A supplier of attachments to builders of small underwater vehicles needs a powered grabber arm. Pilots will use it to pick up tools, lines and samples from the seabed and tow them back. The builders sell it as an accessory, so it must fit their existing bracket and cable. It must not upset the trim of a vehicle that weighs only a few kilograms.

The pilot sees the claw only through a camera. It must open and close on command, hold thin line as well as wide objects, and keep its hold if power fails. It works in salt water with sand about. Worn gripping parts should be replaceable on a boat, with hand tools and without opening anything watertight.

The maker is a small precision machining shop. It can pay for one small plastics mould but no casting dies, and it assembles by hand at a bench.

| Need | Target or limit |
|---|---|
| Yearly volume | 1,500 |
| Working depth | 100 m of sea water; proof pressure 15 bar |
| Clear opening between the tips | at least 100 mm |
| Thinnest line gripped | 8 mm |
| Grip at the middle of the jaws | 69 N, kept without power |
| Load dragged along the arm | 12 kg (118 N) |
| Time to open | 4 s at most |
| Supply | 24 V (18 to 25.2 V), 34 W at most |
| Mass | 370 g in air, 50 g in sea water |
| Length, claw shut | 520 mm at most |
| Bracket | clamps a round body of 33.5 mm |
| Cable | watertight plug with an M14 x 1 nut; two power and two serial contacts |
| Works cost | about 220 euros |

## Design

**What the targets ask for**

The bracket fixes a round body of 33.5 mm, and everything that drives the claw must fit inside it. Three loads size the arm:

- **Grip:** 69 N at mid-jaw, 52 mm from the pivot, is 3.6 N m a jaw.
- **Depth:** 1.0 MPa in use and 1.5 MPa at proof.
- **Drag:** 118 N along the arm. The bad case is a smooth bar that wedges the jaws apart. I estimate up to 2 kN on the drive, still to be tested.

**Dry or flooded, in line or side by side**

| Choice | Alternative | Why it loses |
|---|---|---|
| Dry, sealed tube | Oil-filled body | At least 150 cm³ of oil adds some 130 g |
| Motor, screw and rod in line | Motor beside the screw | 25 mm motor + 13 mm ram = 38 mm, over 33.5 |
| Trapezoidal screw | Ball screw | Runs back under load, so it needs a brake, and costs more |
| One cross pin in two slotted levers | Two links | Five pins and two links against three pins |

The cost aim settles the last two rows and the choice of a brushed gearmotor. The in-line layout is long, but 520 mm allows it.

**Jaws that close on a thin line**

The pivots are 34 mm apart. A rod pushes a cross pin forward to open the jaws and pulls it back to shut them. When shut, the pin lies on the line of the pivots, with a 17 mm lever to each. A 12 mm lever would need 0.38 x 17/12 = 0.54 N m from a motor rated at 0.4.

Both toothed edges are arcs of 160 mm radius. When shut they leave 6.4 mm at the widest place, and the tips cross. The right jaw is thinned to a tongue at tip and lever, and the left is forked to take it. The tip tongue is 3.5 mm in a 4.7 mm fork. With 1 mm lead-ins on both, the tips find each other from 2.6 mm aside.

At 39 degrees the tips stand 118 mm clear. That takes 17 x tan 39° = 13.8 mm of stroke. The mechanical stop is at 45 degrees and 17 mm.

**Torque from motor to grip**

| Step | Needed | Available |
|---|---|---|
| Rod pull | 3.6 N m / 17 mm x 2 = 424 N; 460 N with friction | 1,230 N per N m from a Tr8 x 1.5 screw at friction 0.15 |
| Motor torque | 0.38 N m | 0.4 rated, 0.74 briefly at the 1.3 A cap |
| Speed | 13.8 mm in 4 s | 190 rpm x 1.5 mm = 4.75 mm/s, so 2.9 s |

The screw's 3.8 degree lead holds by itself while friction stays above 0.064. Grease gives 0.08 to 0.15, so no brake is needed.

The levers gain force as they open, by 1/cos² of the angle. The current limit therefore falls with the encoder's count, to keep 69 N on wide objects.

Two angular contact bearings in the middle ring take the thrust both ways, so the gearbox takes none. Gripping pulls the screw against a solid shoulder in the ring and presses the front tube's joints together. A jaw coupling joins motor and screw. A guide pin in two tracks keeps the screw's torque off the claw.

**Keeping 100 m of water out**

The tube wall is 0.9 mm. Taken as a long tube without end support, it collapses at 69,000/(4 x 0.89) x (0.9/16.3)³ = 3.3 MPa, against 1.5 at proof.

All four spigots are alike, each with two O-rings squeezed 17 per cent. The tube screws sit on the wet side in blind holes. The tube mouths are bored 31.8 mm, so the rings pass the screw holes untouched. An X-ring seals the rod, behind a wiper and a greased room that keep sand off it.

**What each piece is made of**

| Pieces | Material | Process, and what it asks |
|---|---|---|
| Tubes | 6061-T6 | Turned and bored from drawn tube, anodised |
| Cap, ring, head | 6061-T6 | Turned, then milled or drilled; round about one axis; anodised, the head hard anodised |
| Jaws | 7075-T7351 | Milled, hard anodised; inside corners take a cutter |
| Pins, rod | 316, cold drawn | Turned; the rod is polished |
| Clevis | 316 | Milled, laser-welded to the rod |
| Bushes, seal retainer, nut guide | Acetal | Turned; retainer and guide also milled |
| Thrust tube, motor mount | 6061-T6 | Turned; the mount is also milled |
| Lead screw; nut | 303; phosphor bronze | Turned, then milled |
| Bearing retainer | 6061-T6 sheet | Laser cut |
| Board carrier | PA6-GF30 | Moulded, with 0.5 degree draft on its clasp and one slide |
| Circuit board | FR4 | Routed; surface parts soldered by reflow, the two headers by hand |

Casting dies are ruled out, so head and jaws are cut from solid. The one mould goes to the board carrier, whose clasp, ribs and bosses would need several milling set-ups.

Bought parts are the gearmotor with encoder, coupling, bearings, seals, socket, connectors, float and fasteners.

The float is a sleeve of rigid polyurethane foam on the front tube, 45 mm across and 110 mm long, bought for 20 bar. At 0.2 g/cm³ its 76 cm³ lift 63 g. A land at its rear end grips the tube, and silicone fills the gap ahead of the land.

**Wires, assembly and service**

Only the vehicle's own cable runs outside the arm, and no wire goes to the claw. Four wires from the rear socket are coiled inside the cap, which can stand 50 mm off while they are plugged in. Six short leads join the motor to the board.

1. Bearings go on the screw, and the screw into the middle ring. Motor, mount and nut guide follow.
2. The head gets its seals. The rod enters from the front, the thrust tube with its nut slides on from behind, and the guide pin goes in from the side, through a track.
3. The front tube goes on the head and the float on the tube, from behind. Then the motor runs the screw into the nut.
4. Board, rear tube and cap close the dry space.
5. Jaws, pins and clips go on last.

Jaws can therefore be changed on a boat by pulling three clips, with no seal opened.

**Check against the brief**

| Target | Verdict |
|---|---|
| 1,500 a year | Not yet shown: machining and bench hours for 125 arms a month are to be worked out |
| 100 m, 15 bar proof | Tube met by sum, 3.3 MPa; the socket is rated at just 15 bar; seals to be tested on each arm |
| 100 mm opening | Met, 118 mm |
| 8 mm line | Met, 6.4 mm gap |
| 69 N grip, kept without power | Not yet shown: 230 N x 17/52 = 75 N before joint friction, to be set against a load cell; if below 69 N even at the rated 0.4 N m, it needs a stronger motor; the hold to be tested under vibration |
| 12 kg drag | Not yet shown if a smooth bar wedges. Jaws of 6061-T6 would yield locally from about 1.4 kN (estimate), short of the 2 kN. Slots apart, those of 7075-T7351 hold 1.4 kN x 390/240 MPa = 2.3 kN; it costs more and corrodes sooner where the anodising wears. The cross pin has nothing in hand at 2 kN, so it needs a stronger bar, and the bearings' static rating a check; then the wedged pull is to be tested, and the other holds too |
| 4 s | Met at 24 V, 2.9 s; about 3.9 s at 18 V, to be tested; if over 4 s, the count must stop the jaws sooner, at 100 mm or more |
| 24 V, 34 W | Met at the nominal 1.3 A cap: 1.312 A with the board x 25.2 V = 33.1 W; the cap's tolerance, to be worked out, may be 2.8 per cent at most. The motor's full 1.4 A would miss by about 1.6 W there, so the cap gives up a little brief torque |
| 370 g in air | Missed: housing 160 + motor 87 + jaws 42 + ram 50 + screw 28 + float 15 + the rest 56 = about 438 g before wires and board parts; no cheap change saves 68 g, so the buyer is asked below |
| 50 g in water | Open, about 40 g by sum: 438 g less some 320 g displaced by the arm and 78 g by its float. Without the float it would be about 100 g. The 10 g in hand must cover the wires and the parts on the board, so an arm is to be weighed in sea water, and the float lengthened if need be |
| 520 mm | Met, 460 mm |
| Salt water, sand | Sealant in the wet screws' threads and the rod's wiper guard against them; wear and corrosion are still to be tested |
| Bracket and cable | Met: 33.5 mm body with flush screws, clear of the float for 200 mm from the rear; M14 x 1 socket with two power and two serial contacts |
| 220 euros | Not costed, and must be before release; served by the slotted levers, plain screw, brushed motor and single mould |

These weak spots stay open:

- The motor has only 5 per cent in hand at full grip.
- At 2 kN the cross pin reaches about 400 MPa, the proof stress of its bar.
- The pin presses the slots at about 650 MPa at full grip, so their flanks bed in and wear; at 2 kN, 650 x √(2,000/460) = 1,355 MPa would dent them, so they need hard steel inserts.
- Only 1 mm of metal parts the wet screw holes of cap, ring and head from the dry inside.

To the buyer: the costing, the stronger cross pin, the slot inserts and the test of the wedged pull hold up the release of the model that follows, and so does your answer on the mass in air. Can your vehicles carry about 440 g in air, float included but not wires and board parts, instead of 370 g?

design.py (build123d, millimetres) builds the pieces and their assembly, and ends with product, the parts list, where each made piece names the folder of its shop programs. Its other words: bodies: what moves as one, the first standing still; joins: how the copies of a body hold; joints: a tree, each at 0 in the pose drawn; flexible: thin and springy; stops: copies that meet at the end of a range; loops: pins that close a linkage; couples: gears, screws, belts and cables; cables: drawn only; order: each copy with the way it comes from, and how far; show: about six seconds of the product at work; stands: false if it is held, hung or bolted down; mounted: what a wall, door or bench holds; along: threaded on before the wire is fixed; part_of: the larger machine; carries: the load of its use; yearly: how many are made in a year; spec: the ratings, loads, sizes and flows of such a product; drives: what moves each axis; tools: tool points with their payload. Part 1 of 2:

FILE: design.py
"""Grabber arm of a compact underwater vehicle: a gearmotor and a lead screw in a sealed tube move a rod, whose cross pin swings two toothed jaws.

The tube lies along y, with y = 0 at the back of the rear cap. Round pieces are built about their own z, which points to the claw.
"""

from math import cos, dist, radians, sin, sqrt, tan

from build123d import *


# Housing
TUBE_D = 33.5
TUBE_BORE = 31.7
ENTRY_D, ENTRY_L = 31.8, 7.6  # wider than the O-rings, so that they pass the screw holes untouched
ENTRY_LEAD, ENTRY_LEAD_L = 0.2, 0.6
LAND_D, LAND_END, LAND_RAMP = 31.2, 15, 0.9  # seal land, H8, behind an 18 degree ramp
SEAM = 0.2  # edge break at each joint of the tube
CAP_FLANGE, REAR_TUBE_L, RING_FLANGE, FRONT_TUBE_L, HEAD_FLANGE = 5, 172, 3, 149, 3
CAP_EDGE = 0.6
LEAD_IN = 0.3

# All four spigots are alike; lengths count from the shoulder
REGISTER_D = 31.75  # carries the tube under its screws
SPIGOT_D, SPIGOT_L, SPIGOT_LEAD = 31.15, 15, 0.4
SEAL_BORE, SEAL_CORD = 28.5, 1.5
GROOVE_D, GROOVE_W, GROOVES = 28.7, 2, (9.8, 12.8)  # 17% squeeze
SKIRT_BORE, SKIRT_FLOOR = 26.9, 8
CORE_BORE = 19  # leaves the screw holes blind
POCKET_W, POCKET_R, POCKET_ARC, POCKET_ANGLE = 6.6, 9.9, 35, 45  # lighten cap and head between the screws

# Flush screws, on the wet side of the O-rings; a sealant in their threads keeps the sea from between steel and aluminium
ROW, ROW_SCREWS = 6, 4
TUBE_SCREW_D, TUBE_SCREW_L, TUBE_SCREW_HEAD, TUBE_SCREW_RIM = 2, 4, 3, 0.1
TUBE_SCREW_SUNK = 0.1
TUBE_SCREW_TAP = 3.9

# Float, a foam sleeve on the front tube, between its two rows of screws
FLOAT_D, FLOAT_BORE, FLOAT_L, FLOAT_START, FLOAT_EDGE = 45, 33.7, 110, 20, 2
FLOAT_GRIP, FLOAT_LAND = 0.08, 8  # its rear end grips the tube

# Metric threads: pitch, tap drill and clearance hole
PITCH = {2: 0.4, 2.5: 0.45, 3: 0.5, 5: 0.8, 10: 0.75, 11: 0.75}
TAP_DRILL = {2: 1.6, 2.5: 2.05, 11: 10.2}
CLEARANCE = {2: 2.2, 2.5: 2.7, 3: 3.4}
POINT = 0.3  # height of a 118 degree drill point, in diameters
CHIP_ROOM = 2  # pitches drilled past a blind thread
MOUTH = 0.2  # chamfer at a tapped hole

# Head
PIVOT_X, PIVOT_AHEAD = 17, 21
FLARE_ANGLE, FLARE_R = 17, 22.3
EAR_T, EAR_TOP, EAR_GAP, EAR_FLOOR = 18, 25, 10.6, 6.5
EAR_ROOT_X, EAR_KNEE, EAR_TIP_X = 10, 6, 12
EAR_OUTER_X, EAR_CORNER, EAR_BLEND = 22, 3.5, 4.2
LIP_D, LIP_T = 10.6, 1  # holds the wiper in
WIPER_D, WIPER_L, WIPER_GROOVE_L, WIPER_EDGE_D = 12, 2, 2.15, 7.8  # for a snap-in wiper 8 x 12 x 2
WEB_D, WEB_T = 8.4, 0.85  # between wiper and bush
ROD_BUSH_D, ROD_BUSH_L, BUSH_PRESS = 10, 5, 0.08
BUSH_CLOSE = 0.1  # a bush is bored this much over, as its bore closes by 0.09 when it is pressed in
GLAND_D, GLAND_L = 11, 2  # for an AS568-011 X-ring
X_RING_ID, X_RING_W = 7.65, 1.78
WIPER_FLOOR = HEAD_FLANGE - LIP_T - WIPER_GROOVE_L
BUSH_FLOOR = WIPER_FLOOR - WEB_T
GLAND_FLOOR = BUSH_FLOOR - ROD_BUSH_L - GLAND_L
KEEPER_BORE, KEEPER_T = 8.2, 2.5  # seal retainer
SLEEVE_D, SLEEVE_BORE, SLEEVE_L, TRACK_W, TRACK_SPARE = 16, 11.6, 32.5, 3.1, 0.75  # its sleeve, with two tracks for the guide pin
SMALL_BOLT_D, KEEPER_SCREW_R, KEEPER_TAP = 2, 10.5, 4.8
HEAD_POCKET_FLOOR = -1

# Jaws, drawn shut with the pivot at the origin, x outward and y to the tip
OPEN_ANGLE, RATED_ANGLE = 45, 39
JAW_L, JAW_T, JAW_EDGE = 104, 9, 0.4
FORK_GAP, LEVER_TONGUE_T, TIP_TONGUE_T = 4.7, 4.3, 3.5
TIP_LEAD, TONGUE_LEAD_ANGLE, TINE_LEAD_ANGLE = 1, 30, 45  # the tips find each other from 2.6 mm aside; the pivots' play gives 1.7
BACK_R, BACK_CENTRE = 145, (-137.5, 21.5)
BITE_R, BITE_CENTRE = 160, (-173.8, 37)
MATE_CENTRE = (-2 * PIVOT_X - BITE_CENTRE[0], BITE_CENTRE[1])  # the other jaw's row of teeth
GULLETS, GULLET_FIRST, GULLET_STEP, GULLET_D, TOOTH_H, TOOTH_R = 23, -7.55, 1.35, 3.2, 0.9, 0.3
TIP_R, TIP_BACK_R, HEEL_R, THROAT_R = 3, 1, 4.5, 5
LEVER_L, LEVER_W = 24.2, 9.5
SLOT_W, SLOT_START, SLOT_END = 4.55, 16.8, 24.5  # the cross pin slides on its hard-anodised flanks, in waterproof grease
BACK_RAIL, BITE_RAIL, NOSE_RAIL = 2.7, 4.2, 3.2
WINDOW_REAR, WINDOW_SPLIT = 6.1, 40
WINDOW_KNEE_X, WINDOW_SLANT = -2.5, 41
WINDOW_APEX_R, WINDOW_CORNER_R, WINDOW_REAR_R = 1.3, 3, 4
RECESS_R, RECESS_X, NOSE_R = 11, -15.8, 3
SHUT_GAP, FORK_FLOOR_GAP = 0.02, 0.3
FORK_SAW_D, FORK_SAW_CENTRE = 50, (-26.9, -9.4)  # floor of the lever's fork
PIVOT_BUSH_D, PIVOT_BUSH_L, PIVOT_FLANGE_D, PIVOT_FLANGE_T = 5.5, 4, 8, 0.7
TONGUES = ((TIP_TONGUE_T, WINDOW_SPLIT), (LEVER_TONGUE_T, WINDOW_SPLIT - JAW_L))  # thickness, and the y from which it holds
TIP_X = BITE_CENTRE[0] + sqrt((BITE_R + TIP_R) ** 2 - (JAW_L - TIP_R - BITE_CENTRE[1]) ** 2) - TIP_R  # where the tips first meet
STROKE, RATED_STROKE = (PIVOT_X * tan(radians(angle)) for angle in (OPEN_ANGLE, RATED_ANGLE))

# Pins, clevis and rod
PIN_HOLE, PIN_D, PIN_HEAD_D, PIN_HEAD_T, PIN_TAIL, PIN_FLOAT = 4, 3.96, 6, 1.3, 2.3, 0.15
CROSS_PIN_HOLE, CROSS_PIN_D = 4.5, 4.46
CLIP_GROOVE_D, CLIP_GROOVE_W, CLIP_D, CLIP_T = 3.2, 0.7, 7, 0.6  # DIN 6799 3.2
CLEVIS_W, CLEVIS_T, CLEVIS_BACK, CLEVIS_GAP, CLEVIS_RIDGE = 9, 15, 14, 9.3, 7.25
ROD_HOLE, ROD_D = 8, 7.96
NOSE_HOLE, NOSE_D, NOSE_L, NOSE_DRILL = 5, 4.96, 2.2, 2.6  # centres the clevis for welding
TAIL_L, TAIL_LEAD, TAIL_LEAD_L = 16, 0.6, 1.6  # the rod's seat in the thrust tube, and its lead-in for the seals
TAIL_NECK_D, TAIL_NECK_L, TAIL_RAMP = 7.3, 4, 1.2  # keeps the pin hole's edge off the seals on their way over it
GUIDE_PIN_D, GUIDE_PIN_L, GUIDE_PIN_SLIP, GUIDE_PIN_PRESS = 3, 16, 3.02, 2.97  # ISO 2338; its holes in rod and thrust tube

# Lead screw Tr8 x 1.5 to ISO 2904, its nut and the thrust tube
SCREW_D, SCREW_LEAD, THREAD_DEPTH, THREAD_ANGLE, THREAD_ROOT_W = 8, 1.5, 0.9, 30, 0.55
COLLAR_L, COLLAR_RIM, COLLAR_AF = 4.5, 1, 7
NECK_D, NECK_L, THREAD_L, SCREW_CHAMFER = 6, 4, 26.5, 1.1
JOURNAL_D, JOURNAL_L = 6.005, 9.5  # k5
LOCK_THREAD, LOCK_END, LOCK_RUN_OUT = 5, 18, 1.2
SHAFT_D, SHAFT_FLAT, SHAFT_END_D, SHAFT_FLAT_L = 4, 1.5, 3.99, 6
NUT_D, NUT_AF, NUT_FLANGE, NUT_L, NUT_BORE = 13.9, 12, 3.5, 13, 6.5
NUT_THREAD, NUT_RELIEF_D, RELIEF_W, NUT_CHAMFER, NUT_MOUTH = 11, 10, 1.3, 0.5, 1
NUT_SPARE = 1.5  # the nut is this far from the screw's collar when the jaws meet
THRUST_BORE, THRUST_D, THRUST_RAMP = 7.7, 10, 3  # the bore of 13.5 x 2.9 pipe
THRUST_END_D, THRUST_END_L, THRUST_DEPTH, THRUST_TAP = 13, 29, 27, 11
THRUST_NOSE_D, THRUST_NOSE_L, THRUST_REAM = 11, 18, 17
GUIDE_BORE, GUIDE_D, GUIDE_L, GUIDE_FLANGE_T, GUIDE_FLANGE_W = 14, 17, 19, 2, 17.2
GUIDE_SEAT_D, GUIDE_PILOT_D, GUIDE_PILOT_L = 16, 15.95, 4
PLUG_D = 26.7  # flanges that enter a skirt

# Bearing pair, coupling and motor
BEARING_BORE, BEARING_D, BEARING_W = 6, 15, 5  # 719/6 angular contact, back to back; seat H7
SHOULDER_D, SHOULDER_T = 12.5, 1.5
BOLT_R, BOLT_D, BOLT_TAP = 11, 2.5, 5
MOUNT_ANGLE, GUIDE_ANGLE = 45, 135
VENT_D, VENTS = 4, 8
RETAINER_T, RETAINER_D, RETAINER_BORE, RETAINER_EAR_W, RETAINER_BLEND = 2.5, 16.6, 11.5, 10, 2
WASHER_D, WASHER_BORE, WASHER_T = 9, 5.3, 1
HUB_D, HUB_L, HUB_GAP, CLAW_L, CLAW_ANGLE, SPIDER_CORE, SPIDER_T = 14, 7, 8, 7, 45, 7, 6
SET_SCREW_D, SET_SCREW_L = 3, 5
GEARBOX_D, GEARBOX_L, MOTOR_D, MOTOR_L = 25, 21, 24.4, 52
MOTOR_BOSS_D, MOTOR_BOSS_L, MOTOR_SHAFT_L, MOTOR_SHAFT_IN = 7, 2.5, 12, 8  # the face of a 25D gearmotor
MOTOR_SCREW_R, MOTOR_SCREW_D, MOTOR_TAP = 8.5, 3, 5
ENCODER_L, OUTLET_W, OUTLET_H, OUTLET_L, OUTLET_Z, LEAD_PITCH = 8, 8, 1.8, 1.5, 10.5, 1.3  # its encoder's cap, and where the six leads leave it
MOUNT_D, MOUNT_BORE, MOUNT_PLATE, MOUNT_POST_W, MOUNT_TAP = 26.85, 17.5, 2.5, 6, 7

# Socket; its M14 x 1 thread for the cable's nut is left plain
SOCKET_D, SOCKET_L, SOCKET_NECK_D, SOCKET_NECK_L, SOCKET_BORE, SOCKET_DEPTH = 14, 6, 12.5, 1.5, 9.5, 4.5
SOCKET_FLANGE_D, SOCKET_FLANGE_AF, SOCKET_FLANGE_T, SOCKET_INSERT_D, SOCKET_PLAY = 18, 17, 1.5, 7, 0.2
SOCKET_THREAD, SOCKET_FLAT, SOCKET_END, CUP_L, CUP_PITCH = 10, 4.5, 8, 3, 3.2
SOCKET_SEAT_D, SOCKET_SEAT_L, CAP_FLOOR = 13.8, 1.2, 4.5
SOCKET_NUT_AF, SOCKET_NUT_T = 12, 2.5

# Board and carrier; heights count from the tube's axis
BOARD_W, BOARD_L, BOARD_T, BOARD_CORNER, BOARD_Z, BOARD_START = 27, 48, 1.6, 1.5, -2.6, 2.5
BOARD_HOLE, BOARD_HOLE_X, BOARD_HOLE_Y = 2.4, 10.6, 21
SUPPLY_WAYS, SUPPLY_Y, MOTOR_WAYS, MOTOR_Y = 4, -18, 6, 7.5
HEADER_PITCH, HEADER_HOLE, HEADER_H, PLUG_TOP, SIDE_BACK, SIDE_MOUTH = 2, 0.75, 6, 8, 1.35, 6.25  # JST PH
HEADER_W, HEADER_END, HEADER_OFFSET, HEADER_WALL, HEADER_FLOOR, PLUG_GRIP = 4.5, 1.95, 0.55, 0.5, 1.5, 0.04
TRAY_Z, TRAY_T, TRAY_W, TRAY_CORNER, TRAY_WINDOW, TRAY_SPARE = -7.6, 1.6, 26, 1, (14, 38), 0.4
BOSS_D, BOSS_HOLE, RIB_W, RIB_H = 4.6, 1.9, 1, 2
CLASP_D, CLASP_L, CLASP_GRIP, CLASP_GAP, CLASP_FLOOR, CLASP_FLOOR_BORE = 27.6, 11, 0.08, 8.3, 1.7, 21
DRAFT = 0.5
WIRE_D, BEND, COIL_R, COIL_STEP = 1.2, 3.7, 12.3, 39

# Stations along the arm, with the claw open
AXIS_Z = FLOAT_D / 2  # the float reaches lowest
Y_RING = CAP_FLANGE + REAR_TUBE_L
Y_FRONT_TUBE = Y_RING + RING_FLANGE
Y_HEAD = Y_FRONT_TUBE + FRONT_TUBE_L
Y_PIVOT = Y_HEAD + PIVOT_AHEAD
Y_CROSS_PIN = Y_PIVOT + STROKE
Y_GLAND = Y_HEAD + GLAND_FLOOR
Y_STOP = Y_GLAND - KEEPER_T
Y_ROD = Y_STOP - TAIL_L
Y_GUIDE_PIN = Y_ROD + TAIL_L / 2
Y_SEAT = Y_RING - SKIRT_FLOOR
Y_SCREW = Y_SEAT + 2 * BEARING_W
Y_GUIDE = Y_FRONT_TUBE + SKIRT_FLOOR
Y_NUT = Y_SCREW + COLLAR_L + NUT_SPARE + STROKE
Y_SCREW_HUB = Y_SCREW - LOCK_END
Y_SPIDER = Y_SCREW_HUB - HUB_L - HUB_GAP
Y_MOTOR = Y_SPIDER - MOTOR_SHAFT_L
Y_CARRIER = Y_MOTOR - MOTOR_L - ENCODER_L
Y_BOARD = Y_CARRIER - BOARD_START - BOARD_L / 2
TRAY_L = Y_CARRIER - CAP_FLANGE - SPIGOT_L - TRAY_SPARE
ROD_L = Y_CROSS_PIN - CLEVIS_BACK - Y_ROD
THRUST_L = Y_STOP - Y_NUT - NUT_FLANGE
MOUNT_L = Y_SEAT - Y_MOTOR
SCREW_TIP = COLLAR_L + NECK_L + THREAD_L
NUT_PHASE = (Y_SCREW - Y_NUT + SCREW_LEAD / 2) % SCREW_LEAD  # its groove meets the screw's crest
ROW_ANGLES = [k * 360 / ROW_SCREWS for k in range(ROW_SCREWS)]


# ---------------------------------------------------------------- shared features

def chamfered(*corners):
    """A turned outline of (radius, z); a third number chamfers that corner."""
    points = []
    for k, corner in enumerate(corners):
        if len(corner) == 2:
            points.append(corner)
            continue
        r, z, size = corner
        for other in (corners[k - 1], corners[(k + 1) % len(corners)]):
            part = size / dist((r, z), other[:2])
            points.append((r + (other[0] - r) * part, z + (other[1] - z) * part))
    return points


def half_section(*corners):
    with BuildSketch(Plane.XZ) as section:
        with BuildLine():
            Polyline(*chamfered(*corners), close=True)
        make_face()
    return section.sketch


def spigot(shoulder, way):
    """From the shoulder over the register and the two O-ring grooves to the tip, and back along the skirt to its floor."""
    r, root = SPIGOT_D / 2, GROOVE_D / 2
    corners = [(REGISTER_D / 2, 0), (REGISTER_D / 2, ENTRY_L - LEAD_IN), (r, ENTRY_L)]
    for middle in GROOVES:
        corners += [(r, middle - GROOVE_W / 2), (root, middle - GROOVE_W / 2), (root, middle + GROOVE_W / 2), (r, middle + GROOVE_W / 2)]
    corners += [(r, SPIGOT_L, SPIGOT_LEAD), (SKIRT_BORE / 2, SPIGOT_L, LEAD_IN), (SKIRT_BORE / 2, SKIRT_FLOOR)]
    return [(radius, shoulder + way * s, *rest) for radius, s, *rest in corners]


def drill_depth(d, thread):
    return thread + CHIP_ROOM * PITCH[d]


def tapped_hole(d, thread):
    """A blind tapped hole that runs toward -z."""
    core, depth = TAP_DRILL[d] / 2, drill_depth(d, thread)
    with BuildPart() as hole:
        revolve(half_section((0, 0), (d / 2 + MOUTH, 0), (d / 2, -MOUTH), (d / 2, -thread), (core, -thread), (core, -depth), (0, -depth - 2 * core * POINT)), Axis.Z)
    return hole.part


def screw_row(z, radius):
    """Four places round the tube, each with its z pointing outward."""
    return [Rot(0, 0, angle) * Pos(radius, 0, z) * Rot(0, 90, 0) for angle in ROW_ANGLES]


def pair(radius, angle=0):
    x, y = radius * cos(radians(angle)), radius * sin(radians(angle))
    return [(x, y), (-x, -y)]


def pockets(count):
    """Curved pockets between the screws of a row."""
    with BuildSketch() as plan:
        for k in range(count):
            with BuildLine(mode=Mode.PRIVATE) as middle:
                CenterArc((0, 0), POCKET_R, 90 + POCKET_ANGLE + k * 360 / count - POCKET_ARC / 2, POCKET_ARC)
            SlotArc(middle.edge(), POCKET_W)
    return plan.sketch


def thread_turn(crest_r, root_r):
    """One right-hand turn of the trapezoidal groove, starting on +x at z = 0."""
    mouth_r = crest_r + (crest_r - root_r) / 5
    mouth = THREAD_ROOT_W / 2 + abs(mouth_r - root_r) * tan(radians(THREAD_ANGLE / 2))
    with BuildPart() as turn:
        with BuildLine() as path:
            Helix(SCREW_LEAD, SCREW_LEAD, root_r)
        groove = half_section((root_r, -THREAD_ROOT_W / 2), (mouth_r, -mouth), (mouth_r, mouth), (root_r, THREAD_ROOT_W / 2))
        sweep(groove, path.line, is_frenet=True)
    return turn.part


ON_FLOOR = (Align.CENTER, Align.CENTER, Align.MIN)
UNDER_FLOOR = (Align.CENTER, Align.CENTER, Align.MAX)
FROM_REAR = (Align.CENTER, Align.MIN)
FLIP = Rot(180, 0, 0)
ACROSS = Rot(90, 0, 0)


# ---------------------------------------------------------------- housing

TUBE_SINK_D = TUBE_SCREW_HEAD + 2 * (TUBE_SCREW_SUNK + TUBE_SCREW_RIM)
TUBE_END = [(ENTRY_D / 2 + ENTRY_LEAD, 0), (ENTRY_D / 2, ENTRY_LEAD_L), (ENTRY_D / 2, ENTRY_L),
            (LAND_D / 2, ENTRY_L + LAND_RAMP), (LAND_D / 2, LAND_END), (TUBE_BORE / 2, LAND_END + LAND_RAMP)]


def tube(length):
    far_end = [(r, length - z) for r, z in TUBE_END]
    with BuildPart() as part:
        revolve(half_section((TUBE_D / 2, 0, SEAM), (TUBE_D / 2, length, SEAM), *far_end, *TUBE_END[::-1]), Axis.Z)
        with Locations(*screw_row(ROW, TUBE_D / 2), *screw_row(length - ROW, TUBE_D / 2)):
            CounterSinkHole(CLEARANCE[TUBE_SCREW_D] / 2, TUBE_SINK_D / 2, TUBE_SCREW_L, counter_sink_angle=90)
    return part.part


def make_rear_tube():
    return tube(REAR_TUBE_L)


def make_front_tube():
    return tube(FRONT_TUBE_L)


def socket_key(play):
    """The socket's shank with its flat."""
    with BuildSketch() as key:
        Circle((SOCKET_THREAD + play) / 2)
        with Locations((0, SOCKET_FLAT + play / 2)):
            Rectangle(SOCKET_THREAD, SOCKET_THREAD, align=FROM_REAR, mode=Mode.SUBTRACT)
    return key.sketch


def make_rear_cap():
    recess_r, seat_floor = (SOCKET_FLANGE_D + SOCKET_PLAY) / 2, SOCKET_FLANGE_T + SOCKET_SEAT_L
    with BuildPart() as cap:
        revolve(half_section(
            (0, seat_floor), (SOCKET_SEAT_D / 2, seat_floor), (SOCKET_SEAT_D / 2, SOCKET_FLANGE_T), (recess_r, SOCKET_FLANGE_T), (recess_r, 0, LEAD_IN),
            (TUBE_D / 2, 0, CAP_EDGE), (TUBE_D / 2, CAP_FLANGE, SEAM), *spigot(CAP_FLANGE, 1),
            (CORE_BORE / 2, CAP_FLANGE + SKIRT_FLOOR), (CORE_BORE / 2, CAP_FLOOR), (0, CAP_FLOOR)), Axis.Z)
        extrude(socket_key(SOCKET_PLAY), CAP_FLANGE, mode=Mode.SUBTRACT)
        with Locations(*screw_row(CAP_FLANGE + ROW, REGISTER_D / 2)):
            add(tapped_hole(TUBE_SCREW_D, TUBE_SCREW_TAP), mode=Mode.SUBTRACT)
        extrude(Pos(0, 0, CAP_FLOOR) * pockets(ROW_SCREWS), SPIGOT_L, mode=Mode.SUBTRACT)
    return cap.part


def make_middle_ring():
    rear, front = -SKIRT_FLOOR, RING_FLANGE + SKIRT_FLOOR
    shoulder = rear + 2 * BEARING_W
    with BuildPart() as ring:
        revolve(half_section(
            *spigot(0, -1)[::-1], (TUBE_D / 2, 0, SEAM), (TUBE_D / 2, RING_FLANGE, SEAM), *spigot(RING_FLANGE, 1),
            (GUIDE_SEAT_D / 2, front, LEAD_IN), (GUIDE_SEAT_D / 2, shoulder + SHOULDER_T), (SHOULDER_D / 2, shoulder + SHOULDER_T),
            (SHOULDER_D / 2, shoulder), (BEARING_D / 2, shoulder), (BEARING_D / 2, rear, LEAD_IN)), Axis.Z)
        with Locations(*screw_row(-ROW, REGISTER_D / 2), *screw_row(RING_FLANGE + ROW, REGISTER_D / 2)):
            add(tapped_hole(TUBE_SCREW_D, TUBE_SCREW_TAP), mode=Mode.SUBTRACT)
        with PolarLocations(BOLT_R, VENTS, 180 / VENTS):  # lighten the ring and join the air of both tubes
            Hole(VENT_D / 2)
        with PolarLocations(BOLT_R, 2, MOUNT_ANGLE):  # for the motor mount
            Hole(CLEARANCE[BOLT_D] / 2)
        for x, y in pair(BOLT_R, GUIDE_ANGLE):  # for the nut guide and the bearing retainer
            with Locations(Pos(x, y, front), Pos(x, y, rear) * FLIP):
                add(tapped_hole(BOLT_D, BOLT_TAP), mode=Mode.SUBTRACT)
    return ring.part


FLARE_END = (FLARE_R - TUBE_D / 2) / tan(radians(FLARE_ANGLE))


def flange_plan():
    """The round flange with the two ears' roots, seen along the tube."""
    with BuildSketch() as plan:
        Circle(TUBE_D / 2)
        Rectangle(3 * FLARE_R, EAR_T)
        fillet(plan.vertices().filter_by_position(Axis.X, -FLARE_R, FLARE_R), EAR_BLEND)  # the cutter's radius
    return plan.sketch


def ear_plan():
    """Both ears seen along their pins; y is the height above the shoulder."""
    with BuildSketch() as plan:
        Polygon((EAR_ROOT_X, 0), (EAR_OUTER_X, 0), (EAR_OUTER_X, EAR_TOP), (EAR_TIP_X, EAR_TOP), (EAR_ROOT_X, EAR_KNEE), align=None)
        fillet(plan.vertices().group_by(Axis.Y)[-1], EAR_CORNER)
        mirror(about=Plane.YZ)
    return plan.sketch


def make_head():
    with BuildPart() as head:
        revolve(half_section(
            *spigot(0, -1)[::-1], (TUBE_D / 2, 0), (FLARE_R, FLARE_END), (FLARE_R, EAR_TOP), (LIP_D / 2, EAR_TOP),
            (LIP_D / 2, HEAD_FLANGE - LIP_T), (WIPER_D / 2, HEAD_FLANGE - LIP_T), (WIPER_D / 2, WIPER_FLOOR), (WEB_D / 2, WIPER_FLOOR),
            (WEB_D / 2, BUSH_FLOOR), (ROD_BUSH_D / 2, BUSH_FLOOR), (ROD_BUSH_D / 2, BUSH_FLOOR - ROD_BUSH_L),
            (GLAND_D / 2, BUSH_FLOOR - ROD_BUSH_L), (GLAND_D / 2, GLAND_FLOOR, LEAD_IN)), Axis.Z)
        with BuildSketch():  # the flare is left only behind the ears
            Circle(2 * FLARE_R)
            add(flange_plan(), mode=Mode.SUBTRACT)
        extrude(amount=EAR_TOP, mode=Mode.SUBTRACT)
        with BuildSketch(Plane.XY.offset(HEAD_FLANGE)):
            Circle(2 * FLARE_R)
            Rectangle(3 * FLARE_R, EAR_T, mode=Mode.SUBTRACT)
        extrude(amount=EAR_TOP, mode=Mode.SUBTRACT)
        with BuildSketch(Plane.XZ):
            with Locations((0, HEAD_FLANGE)):
                Rectangle(3 * FLARE_R, EAR_TOP, align=FROM_REAR)
            add(ear_plan(), mode=Mode.SUBTRACT)
        extrude(amount=EAR_T, both=True, mode=Mode.SUBTRACT)
        with Locations((0, 0, EAR_FLOOR)):  # the forks
            Box(3 * FLARE_R, EAR_GAP, EAR_TOP, align=ON_FLOOR, mode=Mode.SUBTRACT)
        with BuildSketch(Plane.YZ):  # their lead-in
            with Locations((0, EAR_TOP)):
                RegularPolygon(EAR_GAP / 2 + LEAD_IN, 4)
        extrude(amount=2 * FLARE_R, both=True, mode=Mode.SUBTRACT)
        with Locations(Plane.XZ.offset(EAR_T / 2)), Locations((PIVOT_X, PIVOT_AHEAD), (-PIVOT_X, PIVOT_AHEAD)):
            CounterSinkHole(PIN_HOLE / 2, PIN_HOLE / 2 + LEAD_IN, counter_sink_angle=90)
        with Locations(*screw_row(-ROW, REGISTER_D / 2)):
            add(tapped_hole(TUBE_SCREW_D, TUBE_SCREW_TAP), mode=Mode.SUBTRACT)
        with Locations(*[Pos(x, y, GLAND_FLOOR) * FLIP for x, y in pair(KEEPER_SCREW_R, POCKET_ANGLE)]):  # for the seal retainer
            add(tapped_hole(SMALL_BOLT_D, KEEPER_TAP), mode=Mode.SUBTRACT)
        extrude(Pos(0, 0, HEAD_POCKET_FLOOR) * pockets(2), -SPIGOT_L, mode=Mode.SUBTRACT)
    return head.part


# ---------------------------------------------------------------- claw

def jaw_outline():
    """The blade between its back and its row of teeth, and the lever."""
    with BuildSketch() as jaw:
        with Locations(Location(BACK_CENTRE, 180)):
            Circle(BACK_R)
        with Locations(Location(BITE_CENTRE, 180)):
            Circle(BITE_R, mode=Mode.SUBTRACT)
        with Locations((0, -LEVER_W / 2)):
            Rectangle(JAW_L, JAW_L + LEVER_W / 2, align=FROM_REAR, mode=Mode.INTERSECT)
        SlotCenterPoint((-LEVER_L / 2, 0), (-LEVER_L, 0), LEVER_W)
        tip = jaw.vertices().group_by(Axis.Y)[-1].sort_by(Axis.X)
        heel, throat = jaw.vertices().sort_by(Axis.X)[-1], jaw.vertices().sort_by_distance((-PIVOT_X, LEVER_W / 2))[0]
        for corner, radius in ((tip[0], TIP_R), (tip[-1], TIP_BACK_R), (heel, HEEL_R), (throat, THROAT_R)):
            fillet(jaw.vertices().sort_by_distance(corner)[0], radius)
        smooth = jaw.vertices()
        with Locations(BITE_CENTRE), PolarLocations(BITE_R + TOOTH_H - GULLET_D / 2, GULLETS, GULLET_FIRST, GULLETS * GULLET_STEP):
            Circle(GULLET_D / 2, mode=Mode.SUBTRACT)
        on_bite = [v for v in jaw.vertices() if abs(dist((v.X, v.Y), BITE_CENTRE) - BITE_R) < 1e-4]
        fillet([v for v in on_bite if min(v.distance_to(old) for old in smooth) > 1e-4], TOOTH_R)
    return jaw.sketch


def beyond_mate(gap):
    """Where the other jaw's tip passes when the claw shuts."""
    with BuildSketch() as zone:
        with Locations((0, WINDOW_SPLIT)):
            Rectangle(JAW_L, JAW_L, align=FROM_REAR)
        with Locations(MATE_CENTRE):
            Circle(BITE_R - gap, mode=Mode.SUBTRACT)
    return zone.sketch


def jaw_window():
    slant = JAW_L / 4
    with BuildSketch() as window:
        Polygon((WINDOW_KNEE_X, WINDOW_REAR), (slant, WINDOW_REAR), (slant, JAW_L), (-slant, JAW_L),
                (-slant, WINDOW_REAR + (slant + WINDOW_KNEE_X) * tan(radians(WINDOW_SLANT))), align=None)
        with Locations(Location(BACK_CENTRE, 180)):
            Circle(BACK_R - BACK_RAIL, mode=Mode.INTERSECT)
        with Locations(Location(BITE_CENTRE, 180)):
            Circle(BITE_R + BITE_RAIL, mode=Mode.SUBTRACT)
        add(beyond_mate(NOSE_RAIL), mode=Mode.SUBTRACT)
        fillet(window.vertices().sort_by(Axis.Y)[-1], WINDOW_APEX_R)
        fillet(window.vertices().filter_by_position(Axis.Y, WINDOW_REAR + 1, 0.75 * JAW_L), WINDOW_CORNER_R)
        fillet(window.vertices().group_by(Axis.Y)[0], WINDOW_REAR_R)
    return window.sketch


def pin_slot():
    with BuildSketch() as slot:
        SlotCenterPoint((-(SLOT_START + SLOT_END) / 2, 0), (-SLOT_END, 0), SLOT_W)
    return slot.sketch


def jaw_blank():
    with BuildPart() as jaw:
        with BuildSketch():
            add(jaw_outline())
            add(jaw_window(), mode=Mode.SUBTRACT)
            add(pin_slot(), mode=Mode.SUBTRACT)
        extrude(amount=JAW_T / 2, both=True)
        flats = jaw.faces().filter_by(Plane.XY)
        chamfer([edge for flat in flats for edge in flat.inner_wires().sort_by(SortBy.LENGTH)[-1].edges()], JAW_EDGE)  # round the window
        for side in (1, -1):  # along the back
            edge = half_section((BACK_R - 2 * JAW_EDGE, side * (JAW_T / 2 + JAW_EDGE)), (BACK_R + JAW_EDGE, side * (JAW_T / 2 + JAW_EDGE)), (BACK_R + JAW_EDGE, side * (JAW_T / 2 - 2 * JAW_EDGE)))
            revolve(Location(BACK_CENTRE, -90) * edge, Axis((*BACK_CENTRE, 0), (0, 0, 1)), 180, mode=Mode.SUBTRACT)
        with Locations(Pos(0, 0, JAW_T / 2), FLIP * Pos(0, 0, JAW_T / 2)):
            CounterSinkHole(PIVOT_BUSH_D / 2, PIVOT_BUSH_D / 2 + LEAD_IN, counter_sink_angle=90)
    return jaw.part


def full_thickness():
    """What keeps its thickness on the right jaw: all but the tip and the lever."""
    with BuildSketch() as land:
        with Locations((0, -LEVER_W)):
            Rectangle(JAW_L / 2, JAW_L + LEVER_W, align=FROM_REAR)
        with Locations(Location(BACK_CENTRE, 180)):
            Circle(BACK_R + NOSE_R / 4, mode=Mode.INTERSECT)
        add(beyond_mate(SHUT_GAP), mode=Mode.SUBTRACT)
        fillet(land.vertices().sort_by(Axis.Y)[-1], NOSE_R)
        SlotCenterPoint((RECESS_X - RECESS_R, 0), (RECESS_X, 0), 2 * RECESS_R, mode=Mode.SUBTRACT)
    return land.sketch


def tip_lead_in(face, into, angle):
    """The two ramps on the corner of a tip, from the faces at that height: into the tongue (-1), or into the tines (1)."""
    run = TIP_LEAD / tan(radians(angle))
    with BuildSketch(Plane.XZ.offset(-JAW_L)) as ramps:
        for side in (1, -1):
            Polygon((TIP_X + run, side * face), (TIP_X - run, side * face), (TIP_X - run, side * (face + 2 * into * TIP_LEAD)), align=None)
    return ramps.sketch


def make_right_jaw():
    """Thinned to a tongue at tip and lever; its shoulders stop the left jaw's teeth."""
    with BuildPart() as jaw:
        add(jaw_blank())
        for tongue, start in TONGUES:
            with BuildSketch(Plane.XY.offset(tongue / 2), Plane.XY.offset(-JAW_T / 2)):
                with Locations((0, start)):
                    Rectangle(JAW_L, JAW_L, align=FROM_REAR)
                add(full_thickness(), mode=Mode.SUBTRACT)
            extrude(amount=(JAW_T - tongue) / 2, mode=Mode.SUBTRACT)
        extrude(tip_lead_in(TIP_TONGUE_T / 2, -1, TONGUE_LEAD_ANGLE), 3 * TIP_R, dir=(0, -1, 0), mode=Mode.SUBTRACT)
    return jaw.part


def make_left_jaw():
    """Forked at tip and lever for the right jaw's tongues."""
    with BuildPart() as jaw:
        add(jaw_blank())
        with BuildSketch():
            add(beyond_mate(FORK_FLOOR_GAP))
            with Locations(FORK_SAW_CENTRE):
                Circle(FORK_SAW_D / 2)
        extrude(amount=FORK_GAP / 2, both=True, mode=Mode.SUBTRACT)
        extrude(tip_lead_in(FORK_GAP / 2, 1, TINE_LEAD_ANGLE), 3 * TIP_R, dir=(0, -1, 0), mode=Mode.SUBTRACT)
    return jaw.part


def make_pivot_bush():
    """Its flange is the washer between jaw and ear"""
    r, bore = (PIVOT_BUSH_D + BUSH_PRESS) / 2, (PIN_HOLE + BUSH_CLOSE) / 2
    with BuildPart() as bush:
        revolve(half_section((bore, PIVOT_FLANGE_T), (PIVOT_FLANGE_D / 2, PIVOT_FLANGE_T), (PIVOT_FLANGE_D / 2, 0),
                             (r, 0), (r, -PIVOT_BUSH_L, LEAD_IN), (bore, -PIVOT_BUSH_L)), Axis.Z)
    return bush.part


def headed_pin(d, grip):
    groove, end = -grip - PIN_FLOAT, -grip - PIN_TAIL
    with BuildPart() as pin:
        revolve(half_section(
            (0, PIN_HEAD_T), (PIN_HEAD_D / 2, PIN_HEAD_T, LEAD_IN), (PIN_HEAD_D / 2, 0), (d / 2, 0),
            (d / 2, groove), (CLIP_GROOVE_D / 2, groove), (CLIP_GROOVE_D / 2, groove - CLIP_GROOVE_W), (d / 2, groove - CLIP_GROOVE_W),
            (d / 2, end, LEAD_IN), (0, end)), Axis.Z)
    return pin.part


def make_pivot_pin():
    return headed_pin(PIN_D, EAR_T)


def make_cross_pin():
    return headed_pin(CROSS_PIN_D, CLEVIS_T)


def clevis_plan():
    with BuildSketch() as plan:
        Circle(CLEVIS_W / 2)
        Rectangle(CLEVIS_W, CLEVIS_BACK, align=(Align.CENTER, Align.MAX))
    return plan.sketch


def clevis_throat():
    """The room for the levers; its floor is a ridge that follows them when they stand open"""
    drop = CLEVIS_RIDGE + CLEVIS_W * tan(radians(OPEN_ANGLE))
    with BuildSketch() as throat:
        Polygon((0, -CLEVIS_RIDGE), (CLEVIS_W, -drop), (CLEVIS_W, CLEVIS_W), (-CLEVIS_W, CLEVIS_W), (-CLEVIS_W, -drop), align=None)
    return throat.sketch


def make_clevis():
    with BuildPart() as clevis:
        extrude(clevis_plan(), CLEVIS_T / 2, both=True)
        extrude(clevis_throat(), CLEVIS_GAP / 2, both=True, mode=Mode.SUBTRACT)
        with Locations((0, 0, CLEVIS_T / 2)):
            CounterSinkHole(CROSS_PIN_HOLE / 2, CROSS_PIN_HOLE / 2 + LEAD_IN, counter_sink_angle=90)
        with BuildSketch(Plane.XY):  # for the rod's nose
            with Locations((0, -CLEVIS_BACK)):
                Polygon((0, 0), (NOSE_HOLE / 2, 0), (NOSE_HOLE / 2, NOSE_DRILL), (0, NOSE_DRILL + POINT * NOSE_HOLE), align=None)
        revolve(axis=Axis.Y, mode=Mode.SUBTRACT)
    return clevis.part


def rod_tail():
    """The lead-in, and the neck between the two lands that sit in the thrust tube"""
    r, neck, low, high = ROD_D / 2, TAIL_NECK_D / 2, (TAIL_L - TAIL_NECK_L) / 2, (TAIL_L + TAIL_NECK_L) / 2
    return [(r - TAIL_LEAD, 0), (r, TAIL_LEAD_L), (r, low - TAIL_RAMP), (neck, low), (neck, high), (r, high + TAIL_RAMP)]


def make_push_rod():
    """Solid, and of its full diameter from the clevis into the thrust tube."""
    with BuildPart() as rod:
        revolve(half_section((0, 0), *rod_tail(), (ROD_D / 2, ROD_L), (NOSE_D / 2, ROD_L), (NOSE_D / 2, ROD_L + NOSE_L, LEAD_IN), (0, ROD_L + NOSE_L)), Axis.Z)
        with Locations(Pos(0, 0, TAIL_L / 2) * ACROSS):
            Hole(GUIDE_PIN_SLIP / 2)
    return rod.part


# ---------------------------------------------------------------- drive

def make_rod_bush():
    r, bore = (ROD_BUSH_D + BUSH_PRESS) / 2, (ROD_HOLE + BUSH_CLOSE) / 2
    with BuildPart() as bush:
        revolve(half_section((bore, 0), (r, 0), (r, ROD_BUSH_L, LEAD_IN), (bore, ROD_BUSH_L)), Axis.Z)
    return bush.part


TRACK_ENDS = (-KEEPER_T - TAIL_L / 2 + TRACK_SPARE, -KEEPER_T - TAIL_L / 2 - STROKE - TRACK_SPARE)


def make_seal_retainer():
    """Closes the gland. Its floor is the ram's stop, and its tracks take the screw's torque from the guide pin."""
    with BuildPart() as keeper:
        revolve(half_section((KEEPER_BORE / 2, 0), (PLUG_D / 2, 0, LEAD_IN), (PLUG_D / 2, -KEEPER_T), (SLEEVE_D / 2, -KEEPER_T), (SLEEVE_D / 2, -SLEEVE_L),
                             (SLEEVE_BORE / 2, -SLEEVE_L, LEAD_IN), (SLEEVE_BORE / 2, -KEEPER_T), (KEEPER_BORE / 2, -KEEPER_T)), Axis.Z)
        with BuildSketch(Plane.XZ):
            SlotCenterPoint((0, sum(TRACK_ENDS) / 2), (0, TRACK_ENDS[0]), TRACK_W)
        extrude(amount=SLEEVE_D, both=True, mode=Mode.SUBTRACT)
        with Locations(*pair(KEEPER_SCREW_R, POCKET_ANGLE)):
            Hole(CLEARANCE[SMALL_BOLT_D] / 2)
    return keeper.part


THRUST_BARREL = [(THRUST_END_D / 2, THRUST_END_L), (THRUST_D / 2, THRUST_END_L + THRUST_RAMP),
                 (THRUST_D / 2, THRUST_L - THRUST_NOSE_L - THRUST_RAMP), (THRUST_NOSE_D / 2, THRUST_L - THRUST_NOSE_L)]


def make_thrust_tube():
    """A length of pipe, tapped for the nut and reamed for the rod; a bar in its pin hole holds it while the nut is tightened."""
    bore, core, seat = THRUST_BORE / 2, TAP_DRILL[NUT_THREAD] / 2, THRUST_L - THRUST_REAM
    with BuildPart() as part:
        revolve(half_section(
            (NUT_THREAD / 2, 0, MOUTH), (THRUST_END_D / 2, 0, SEAM), *THRUST_BARREL, (THRUST_NOSE_D / 2, THRUST_L, LEAD_IN),
            (ROD_HOLE / 2, THRUST_L, LEAD_IN), (ROD_HOLE / 2, seat), (bore, seat), (bore, THRUST_DEPTH + 2 * (core - bore) * POINT),
            (core, THRUST_DEPTH), (core, THRUST_TAP), (NUT_THREAD / 2, THRUST_TAP)), Axis.Z)
        with Locations(Pos(0, 0, THRUST_L - TAIL_L / 2) * ACROSS):
            Hole(GUIDE_PIN_PRESS / 2)
    return part.part


def make_drive_nut():
    """Its flange runs in the nut guide, and has two spanner flats."""
    with BuildPart() as nut:
        revolve(half_section((NUT_BORE / 2, 0, NUT_MOUTH), (NUT_D / 2, 0, LEAD_IN), (NUT_D / 2, NUT_FLANGE, LEAD_IN), (NUT_RELIEF_D / 2, NUT_FLANGE),
                             (NUT_RELIEF_D / 2, NUT_FLANGE + RELIEF_W), (NUT_THREAD / 2, NUT_FLANGE + RELIEF_W),
                             (NUT_THREAD / 2, NUT_L, NUT_CHAMFER), (NUT_BORE / 2, NUT_L, NUT_MOUTH)), Axis.Z)
        Box(2 * NUT_D, NUT_AF, NUT_L, align=ON_FLOOR, mode=Mode.INTERSECT)
        turn = thread_turn(NUT_BORE / 2, NUT_BORE / 2 + THREAD_DEPTH)
        for k in range(-2, int(NUT_L // SCREW_LEAD) + 1):
            add(turn.moved(Pos(0, 0, NUT_PHASE + k * SCREW_LEAD)), mode=Mode.SUBTRACT)
    return nut.part


def make_lead_screw():
    r, neck_end, end = SCREW_D / 2, COLLAR_L + NECK_L, -LOCK_END - HUB_L
    with BuildPart() as screw:
        revolve(half_section(
            (0, end), (SHAFT_END_D / 2, end, LEAD_IN), (SHAFT_END_D / 2, -LOCK_END), (LOCK_THREAD / 2, -LOCK_END, LEAD_IN),
            (LOCK_THREAD / 2, -JOURNAL_L), (JOURNAL_D / 2, -JOURNAL_L, LEAD_IN), (JOURNAL_D / 2, 0), (r, 0), (r, COLLAR_L),
            (NECK_D / 2, COLLAR_L), (NECK_D / 2, neck_end), (r, neck_end), (r, SCREW_TIP, SCREW_CHAMFER), (0, SCREW_TIP)), Axis.Z)
        with Locations((SHAFT_FLAT, 0, end)):  # for the coupling's set screw
            Box(SHAFT_D, SHAFT_D, SHAFT_FLAT_L, align=(Align.MIN, Align.CENTER, Align.MIN), mode=Mode.SUBTRACT)
        with Locations(*[(x, y, COLLAR_RIM) for x, y in pair((COLLAR_AF + SCREW_D) / 2)]):  # to hold it while the locknut is tightened
            Box(SCREW_D, SCREW_D, COLLAR_L - COLLAR_RIM, align=ON_FLOOR, mode=Mode.SUBTRACT)
        turn = thread_turn(r, r - THREAD_DEPTH)
        for k in range(int(neck_end // SCREW_LEAD) - 1, int(SCREW_TIP // SCREW_LEAD) + 1):
            add(turn.moved(Pos(0, 0, k * SCREW_LEAD)), mode=Mode.SUBTRACT)
    return screw.part


def make_nut_guide():
    """The ram's rear bearing, which keeps side loads off the screw."""
    with BuildPart() as guide:
        revolve(half_section((GUIDE_BORE / 2, -GUIDE_PILOT_L), (GUIDE_PILOT_D / 2, -GUIDE_PILOT_L, LEAD_IN), (GUIDE_PILOT_D / 2, 0), (PLUG_D / 2, 0), (PLUG_D / 2, GUIDE_FLANGE_T),
                             (GUIDE_D / 2, GUIDE_FLANGE_T), (GUIDE_D / 2, GUIDE_L), (GUIDE_BORE / 2, GUIDE_L, 2 * LEAD_IN)), Axis.Z)
        Box(2 * PLUG_D, GUIDE_FLANGE_W, 2 * GUIDE_L, mode=Mode.INTERSECT)
        with Locations(*pair(BOLT_R)):
            Hole(CLEARANCE[BOLT_D] / 2)
    return guide.part


def make_bearing_retainer():
    with BuildPart() as plate:
        with BuildSketch() as plan:
            Circle(PLUG_D / 2)
            Rectangle(PLUG_D, RETAINER_EAR_W, mode=Mode.INTERSECT)
            Circle(RETAINER_D / 2)
            fillet(plan.vertices().filter_by_position(Axis.X, -RETAINER_D / 2, RETAINER_D / 2), RETAINER_BLEND)
            Circle(RETAINER_BORE / 2, mode=Mode.SUBTRACT)
            with PolarLocations(PLUG_D / 2, 2):
                SlotCenterToCenter(PLUG_D - 2 * BOLT_R, CLEARANCE[BOLT_D], mode=Mode.SUBTRACT)
        extrude(amount=RETAINER_T)
    return plate.part


def make_motor_mount():
    """A cup cut away to two posts, which pilot in the middle ring's skirt."""
    with BuildPart() as mount:
        revolve(half_section((MOTOR_BOSS_D / 2, 0, LEAD_IN), (MOUNT_D / 2, 0, LEAD_IN), (MOUNT_D / 2, MOUNT_L, LEAD_IN), (MOUNT_BORE / 2, MOUNT_L),
                             (MOUNT_BORE / 2, MOUNT_PLATE), (MOTOR_BOSS_D / 2, MOUNT_PLATE)), Axis.Z)
        with BuildSketch(Plane.XY.offset(MOUNT_PLATE)):
            Circle(MOUNT_D)
            Rectangle(2 * MOUNT_D, MOUNT_POST_W, mode=Mode.SUBTRACT)
        extrude(amount=MOUNT_L, mode=Mode.SUBTRACT)
        with Locations(*pair(MOTOR_SCREW_R, 90)):
            Hole(CLEARANCE[MOTOR_SCREW_D] / 2)
        with Locations(*[(x, y, MOUNT_L) for x, y in pair(BOLT_R)]):
            add(tapped_hole(BOLT_D, MOUNT_TAP), mode=Mode.SUBTRACT)
    return mount.part


# ---------------------------------------------------------------- electrics

BOARD_HOLES = [(x, y) for x in (-BOARD_HOLE_X, BOARD_HOLE_X) for y in (-BOARD_HOLE_Y, BOARD_HOLE_Y)]
BOARD_MIDDLE = -BOARD_START - BOARD_L / 2
CLASP_BACK = [(abs(z - TRAY_Z) * tan(radians(DRAFT)) - CLASP_FLOOR, z) for z in (-CLASP_D, TRAY_Z, CLASP_D)]


def header_pins(ways):
    return [(k - (ways - 1) / 2) * HEADER_PITCH for k in range(ways)]


def make_board():
    with BuildPart() as board:
        with BuildSketch():
            RectangleRounded(BOARD_W, BOARD_L, BOARD_CORNER)
            with Locations(*BOARD_HOLES):
                Circle(BOARD_HOLE / 2, mode=Mode.SUBTRACT)
            with Locations(*[(x, SUPPLY_Y) for x in header_pins(SUPPLY_WAYS)], *[(x, MOTOR_Y) for x in header_pins(MOTOR_WAYS)]):
                Circle(HEADER_HOLE / 2, mode=Mode.SUBTRACT)
        extrude(amount=BOARD_T)
    return board.part


def make_board_carrier():
    """An open clasp that springs onto the motor's end, and a ribbed tray with four bosses; the rear cap shuts it in. y runs along the arm."""
    bosses, deck = [(x, BOARD_MIDDLE + y) for x, y in BOARD_HOLES], TRAY_Z + TRAY_T
    bore, taper = (MOTOR_D - CLASP_GRIP) / 2, (CLASP_L + CLASP_FLOOR) * tan(radians(DRAFT))
    with BuildPart() as carrier:
        with BuildSketch():
            Polygon(*chamfered((CLASP_FLOOR_BORE / 2, -CLASP_FLOOR), (CLASP_D / 2, -CLASP_FLOOR), (CLASP_D / 2 - taper, CLASP_L),
                               (bore, CLASP_L, 2 * LEAD_IN), (bore, 0), (CLASP_FLOOR_BORE / 2, 0)), align=None)
        revolve(axis=Axis.Y)
        with BuildSketch():  # the gap lets the leads out, and their outlet clocks the carrier
            Polygon((-CLASP_GAP / 2, -CLASP_FLOOR), (CLASP_GAP / 2, -CLASP_FLOOR), (CLASP_GAP / 2 + taper, CLASP_L), (-CLASP_GAP / 2 - taper, CLASP_L), align=None)
        extrude(amount=CLASP_D, mode=Mode.SUBTRACT)
        with BuildSketch(Plane.YZ):
            Polygon(*CLASP_BACK, (-CLASP_L, CLASP_D), (-CLASP_L, -CLASP_D), align=None)
        extrude(amount=CLASP_D, both=True, mode=Mode.SUBTRACT)
        with BuildSketch(Plane.XY.offset(TRAY_Z)) as tray:
            with Locations((0, -TRAY_L)):
                Rectangle(TRAY_W, TRAY_L, align=FROM_REAR)
            fillet(tray.vertices().group_by(Axis.Y)[0], TRAY_CORNER)
            with Locations((0, BOARD_MIDDLE)):
                RectangleRounded(*TRAY_WINDOW, BOSS_D / 2, mode=Mode.SUBTRACT)
        extrude(amount=TRAY_T)
        with BuildSketch(Plane.XY.offset(deck)):
            with Locations(*pair(BOARD_HOLE_X)):
                Rectangle(RIB_W, BOARD_HOLE_Y - BOARD_MIDDLE, align=(Align.CENTER, Align.MAX))
        extrude(amount=RIB_H)
        with BuildSketch(Plane.XY.offset(deck)):
            with Locations(*bosses):
                Circle(BOSS_D / 2)
        extrude(amount=BOARD_Z - deck, taper=2 * DRAFT)
        with Locations(*bosses):
            Hole(BOSS_HOLE / 2)
    return carrier.part


# ---------------------------------------------------------------- bought parts

def make_tube_screw():
    r, head = TUBE_SCREW_D / 2, TUBE_SCREW_HEAD / 2
    with BuildPart() as screw:
        revolve(half_section((0, 0), (head, 0), (head, -TUBE_SCREW_RIM), (r, -TUBE_SCREW_RIM - head + r), (r, -TUBE_SCREW_L, 0.2), (0, -TUBE_SCREW_L)), Axis.Z)
        for size in ((1.7, 0.45), (0.45, 1.7)):  # cross recess
            Box(*size, 0.7, align=UNDER_FLOOR, mode=Mode.SUBTRACT)
    return screw.part


def cap_screw(d, length):
    head, key = {2: (3.8, 1.5), 2.5: (4.5, 2)}[d]
    with BuildPart() as screw:
        revolve(half_section((0, d), (head / 2, d, d / 12), (head / 2, 0), (d / 2, 0), (d / 2, -length, 0.12 * d), (0, -length)), Axis.Z)
        with BuildSketch(Plane.XY.offset(d)):
            RegularPolygon(key / 2, 6, major_radius=False)
        extrude(amount=-0.55 * d, mode=Mode.SUBTRACT)
    return screw.part


def make_motor_screw():
    with BuildPart() as screw:
        revolve(half_section((0, 1.65), (1.3, 1.65), (2.3, 1), (2.85, 0.3), (2.85, 0), (1.5, 0), (1.5, -6, 0.35), (0, -6)), Axis.Z)
        with BuildSketch(Plane.XY.offset(1.65)):
            RegularPolygon(1, 6, major_radius=False)
        extrude(amount=-1, mode=Mode.SUBTRACT)
    return screw.part


def make_set_screw():
    with BuildPart() as screw:
        revolve(half_section((0, 0), (SET_SCREW_D / 2, 0), (SET_SCREW_D / 2, -SET_SCREW_L, 0.35), (0, -SET_SCREW_L)), Axis.Z)
        with BuildSketch():
            RegularPolygon(0.75, 6, major_radius=False)
        extrude(amount=-1.2, mode=Mode.SUBTRACT)
    return screw.part


def make_board_screw():
    with BuildPart() as screw:
        revolve(half_section((0, 1.8), (1.4, 1.8), (2.1, 1.05), (2.1, 0), (1.1, 0), (1.1, -4.75), (0.2, -6.5), (0, -6.5)), Axis.Z)
        with Locations((0, 0, 1.8)):
            for size in ((2, 0.5), (0.5, 2)):
                Box(*size, 1, align=UNDER_FLOOR, mode=Mode.SUBTRACT)
    return screw.part

def hex_nut(d, flats, height, collar=0):
    with BuildPart() as nut:
        with BuildSketch():
            RegularPolygon(flats / 2, 6, major_radius=False)
        extrude(amount=height)
        revolve(half_section((0, 0), (flats / 2, 0), (0.58 * flats, 0.5), (0.58 * flats, height - 0.5), (flats / 2, height), (0, height)), Axis.Z, mode=Mode.INTERSECT)
        if collar:
            with Locations((0, 0, height)):
                Cone(0.47 * flats, 0.4 * flats, collar, align=ON_FLOOR)
        Hole(d / 2)
    return nut.part


def plain_ring(bore, outside, width):
    with BuildPart() as ring:
        Cylinder(outside / 2, width, align=ON_FLOOR)
        Hole(bore / 2)
    return ring.part


def o_ring(bore):
    with BuildPart() as ring:
        Torus((bore + SEAL_CORD) / 2, SEAL_CORD / 2)
    return ring.part


def make_x_ring():
    lobe = X_RING_W / 5
    with BuildPart() as ring:
        with BuildSketch(Plane.XZ):
            with Locations(((X_RING_ID + X_RING_W) / 2, 0)):
                Rectangle(X_RING_W - 1.4 * lobe, X_RING_W - 1.4 * lobe)
                with GridLocations(X_RING_W - 2 * lobe, X_RING_W - 2 * lobe, 2, 2):
                    Circle(lobe)
        revolve(axis=Axis.Z)
    return ring.part


def make_rod_wiper():
    """A ring that snaps into its groove, with an edge that leans out toward the sea."""
    edge, heel, top = WIPER_EDGE_D / 2, WEB_D / 2, WIPER_GROOVE_L + LIP_T
    with BuildPart() as wiper:
        revolve(half_section((heel, 0), (WIPER_D / 2, 0), (WIPER_D / 2, WIPER_L), (LIP_D / 2 - LEAD_IN, WIPER_L), (edge + LEAD_IN, top), (edge, top), (heel, WIPER_L / 2)), Axis.Z)
    return wiper.part


def make_guide_pin():
    with BuildPart() as pin:
        revolve(half_section((0, 0), (GUIDE_PIN_D / 2, 0, LEAD_IN), (GUIDE_PIN_D / 2, GUIDE_PIN_L, LEAD_IN), (0, GUIDE_PIN_L)), Axis.Z)
    return pin.part


def make_float():
    """Lifts 63 g in sea water."""
    land, bore = (TUBE_D - FLOAT_GRIP) / 2, FLOAT_BORE / 2
    with BuildPart() as sleeve:
        revolve(half_section((land, 0), (FLOAT_D / 2, 0, FLOAT_EDGE), (FLOAT_D / 2, FLOAT_L, FLOAT_EDGE),
                             (bore, FLOAT_L), (bore, FLOAT_LAND), (land, FLOAT_LAND)), Axis.Z)
    return sleeve.part


def make_e_clip():
    with BuildPart() as clip:
        with BuildSketch():
            Circle(CLIP_D / 2)
            Circle(CLIP_GROOVE_D / 2, mode=Mode.SUBTRACT)
            Rectangle(CLIP_D, 0.85 * CLIP_GROOVE_D, align=(Align.MIN, Align.CENTER), mode=Mode.SUBTRACT)
            with Locations(*pair(CLIP_GROOVE_D / 2, 125)[:1], *pair(CLIP_GROOVE_D / 2, -125)[:1]):
                Circle(0.8, mode=Mode.SUBTRACT)
        extrude(amount=CLIP_T)
    return clip.part


def make_gearmotor():
    end = -MOTOR_L - ENCODER_L
    with BuildPart() as motor:
        revolve(half_section((0, -MOTOR_SHAFT_IN), (SHAFT_D / 2 + 0.02, -MOTOR_SHAFT_IN), (SHAFT_D / 2 + 0.02, MOTOR_BOSS_L), (MOTOR_BOSS_D / 2 - 0.01, MOTOR_BOSS_L, LEAD_IN),
                             (MOTOR_BOSS_D / 2 - 0.01, 0), (GEARBOX_D / 2, 0, LEAD_IN), (GEARBOX_D / 2, -GEARBOX_L), (MOTOR_D / 2, -GEARBOX_L),
                             (MOTOR_D / 2, -MOTOR_L + LEAD_IN), (MOTOR_D / 2 - LEAD_IN, -MOTOR_L), (MOTOR_D / 2, -MOTOR_L - LEAD_IN), (MOTOR_D / 2, end, LEAD_IN), (0, end)), Axis.Z)
        with Locations(*pair(MOTOR_SCREW_R, 90)):
            Cylinder(MOTOR_SCREW_D / 2, MOTOR_TAP, align=UNDER_FLOOR, mode=Mode.SUBTRACT)
        with Locations(Rot(0, 0, -MOUNT_ANGLE) * Pos(0, -OUTLET_Z, end)):
            Box(OUTLET_W, OUTLET_H, OUTLET_L, align=UNDER_FLOOR)
    return motor.part


def make_motor_shaft():
    with BuildPart() as shaft:
        revolve(half_section((0, -MOTOR_SHAFT_IN), (SHAFT_END_D / 2, -MOTOR_SHAFT_IN), (SHAFT_END_D / 2, MOTOR_SHAFT_L, LEAD_IN), (0, MOTOR_SHAFT_L)), Axis.Z)
        with Locations((SHAFT_FLAT, 0, MOTOR_SHAFT_L)):
            Box(SHAFT_D, SHAFT_D, HUB_L + 1, align=(Align.MIN, Align.CENTER, Align.MAX), mode=Mode.SUBTRACT)
    return shaft.part


def sectors(count, first, low, high):
    """Claws of a coupling hub, or arms of its spider, centred on the angle first."""
    with BuildPart() as claw:
        revolve(half_section((SPIDER_CORE / 2, low), (HUB_D / 2, low), (HUB_D / 2, high), (SPIDER_CORE / 2, high)), Axis.Z, CLAW_ANGLE)
    return [Rot(0, 0, first - CLAW_ANGLE / 2 + k * 360 / count) * claw.part for k in range(count)]


def make_coupling_hub():
    with BuildPart() as hub:
        revolve(half_section((SHAFT_D / 2, 0), (HUB_D / 2, 0, LEAD_IN), (HUB_D / 2, HUB_L), (SHAFT_D / 2, HUB_L)), Axis.Z)
        add(sectors(2, CLAW_ANGLE, HUB_L, HUB_L + CLAW_L))
        with BuildSketch(Plane.YZ):
            with Locations((0, HUB_L / 2)):
                Circle(SET_SCREW_D / 2)
        extrude(amount=HUB_D, mode=Mode.SUBTRACT)
    return hub.part


def make_coupling_spider():
    with BuildPart() as spider:
        Cylinder(SPIDER_CORE / 2, HUB_GAP, align=ON_FLOOR)
        add(sectors(4, 0, (HUB_GAP - SPIDER_T) / 2, (HUB_GAP + SPIDER_T) / 2))
    return spider.part


CUPS = [(x * CUP_PITCH / 2, y * CUP_PITCH / 2) for x, y in ((-1, 1), (-1, -1), (1, -1), (1, 1))]
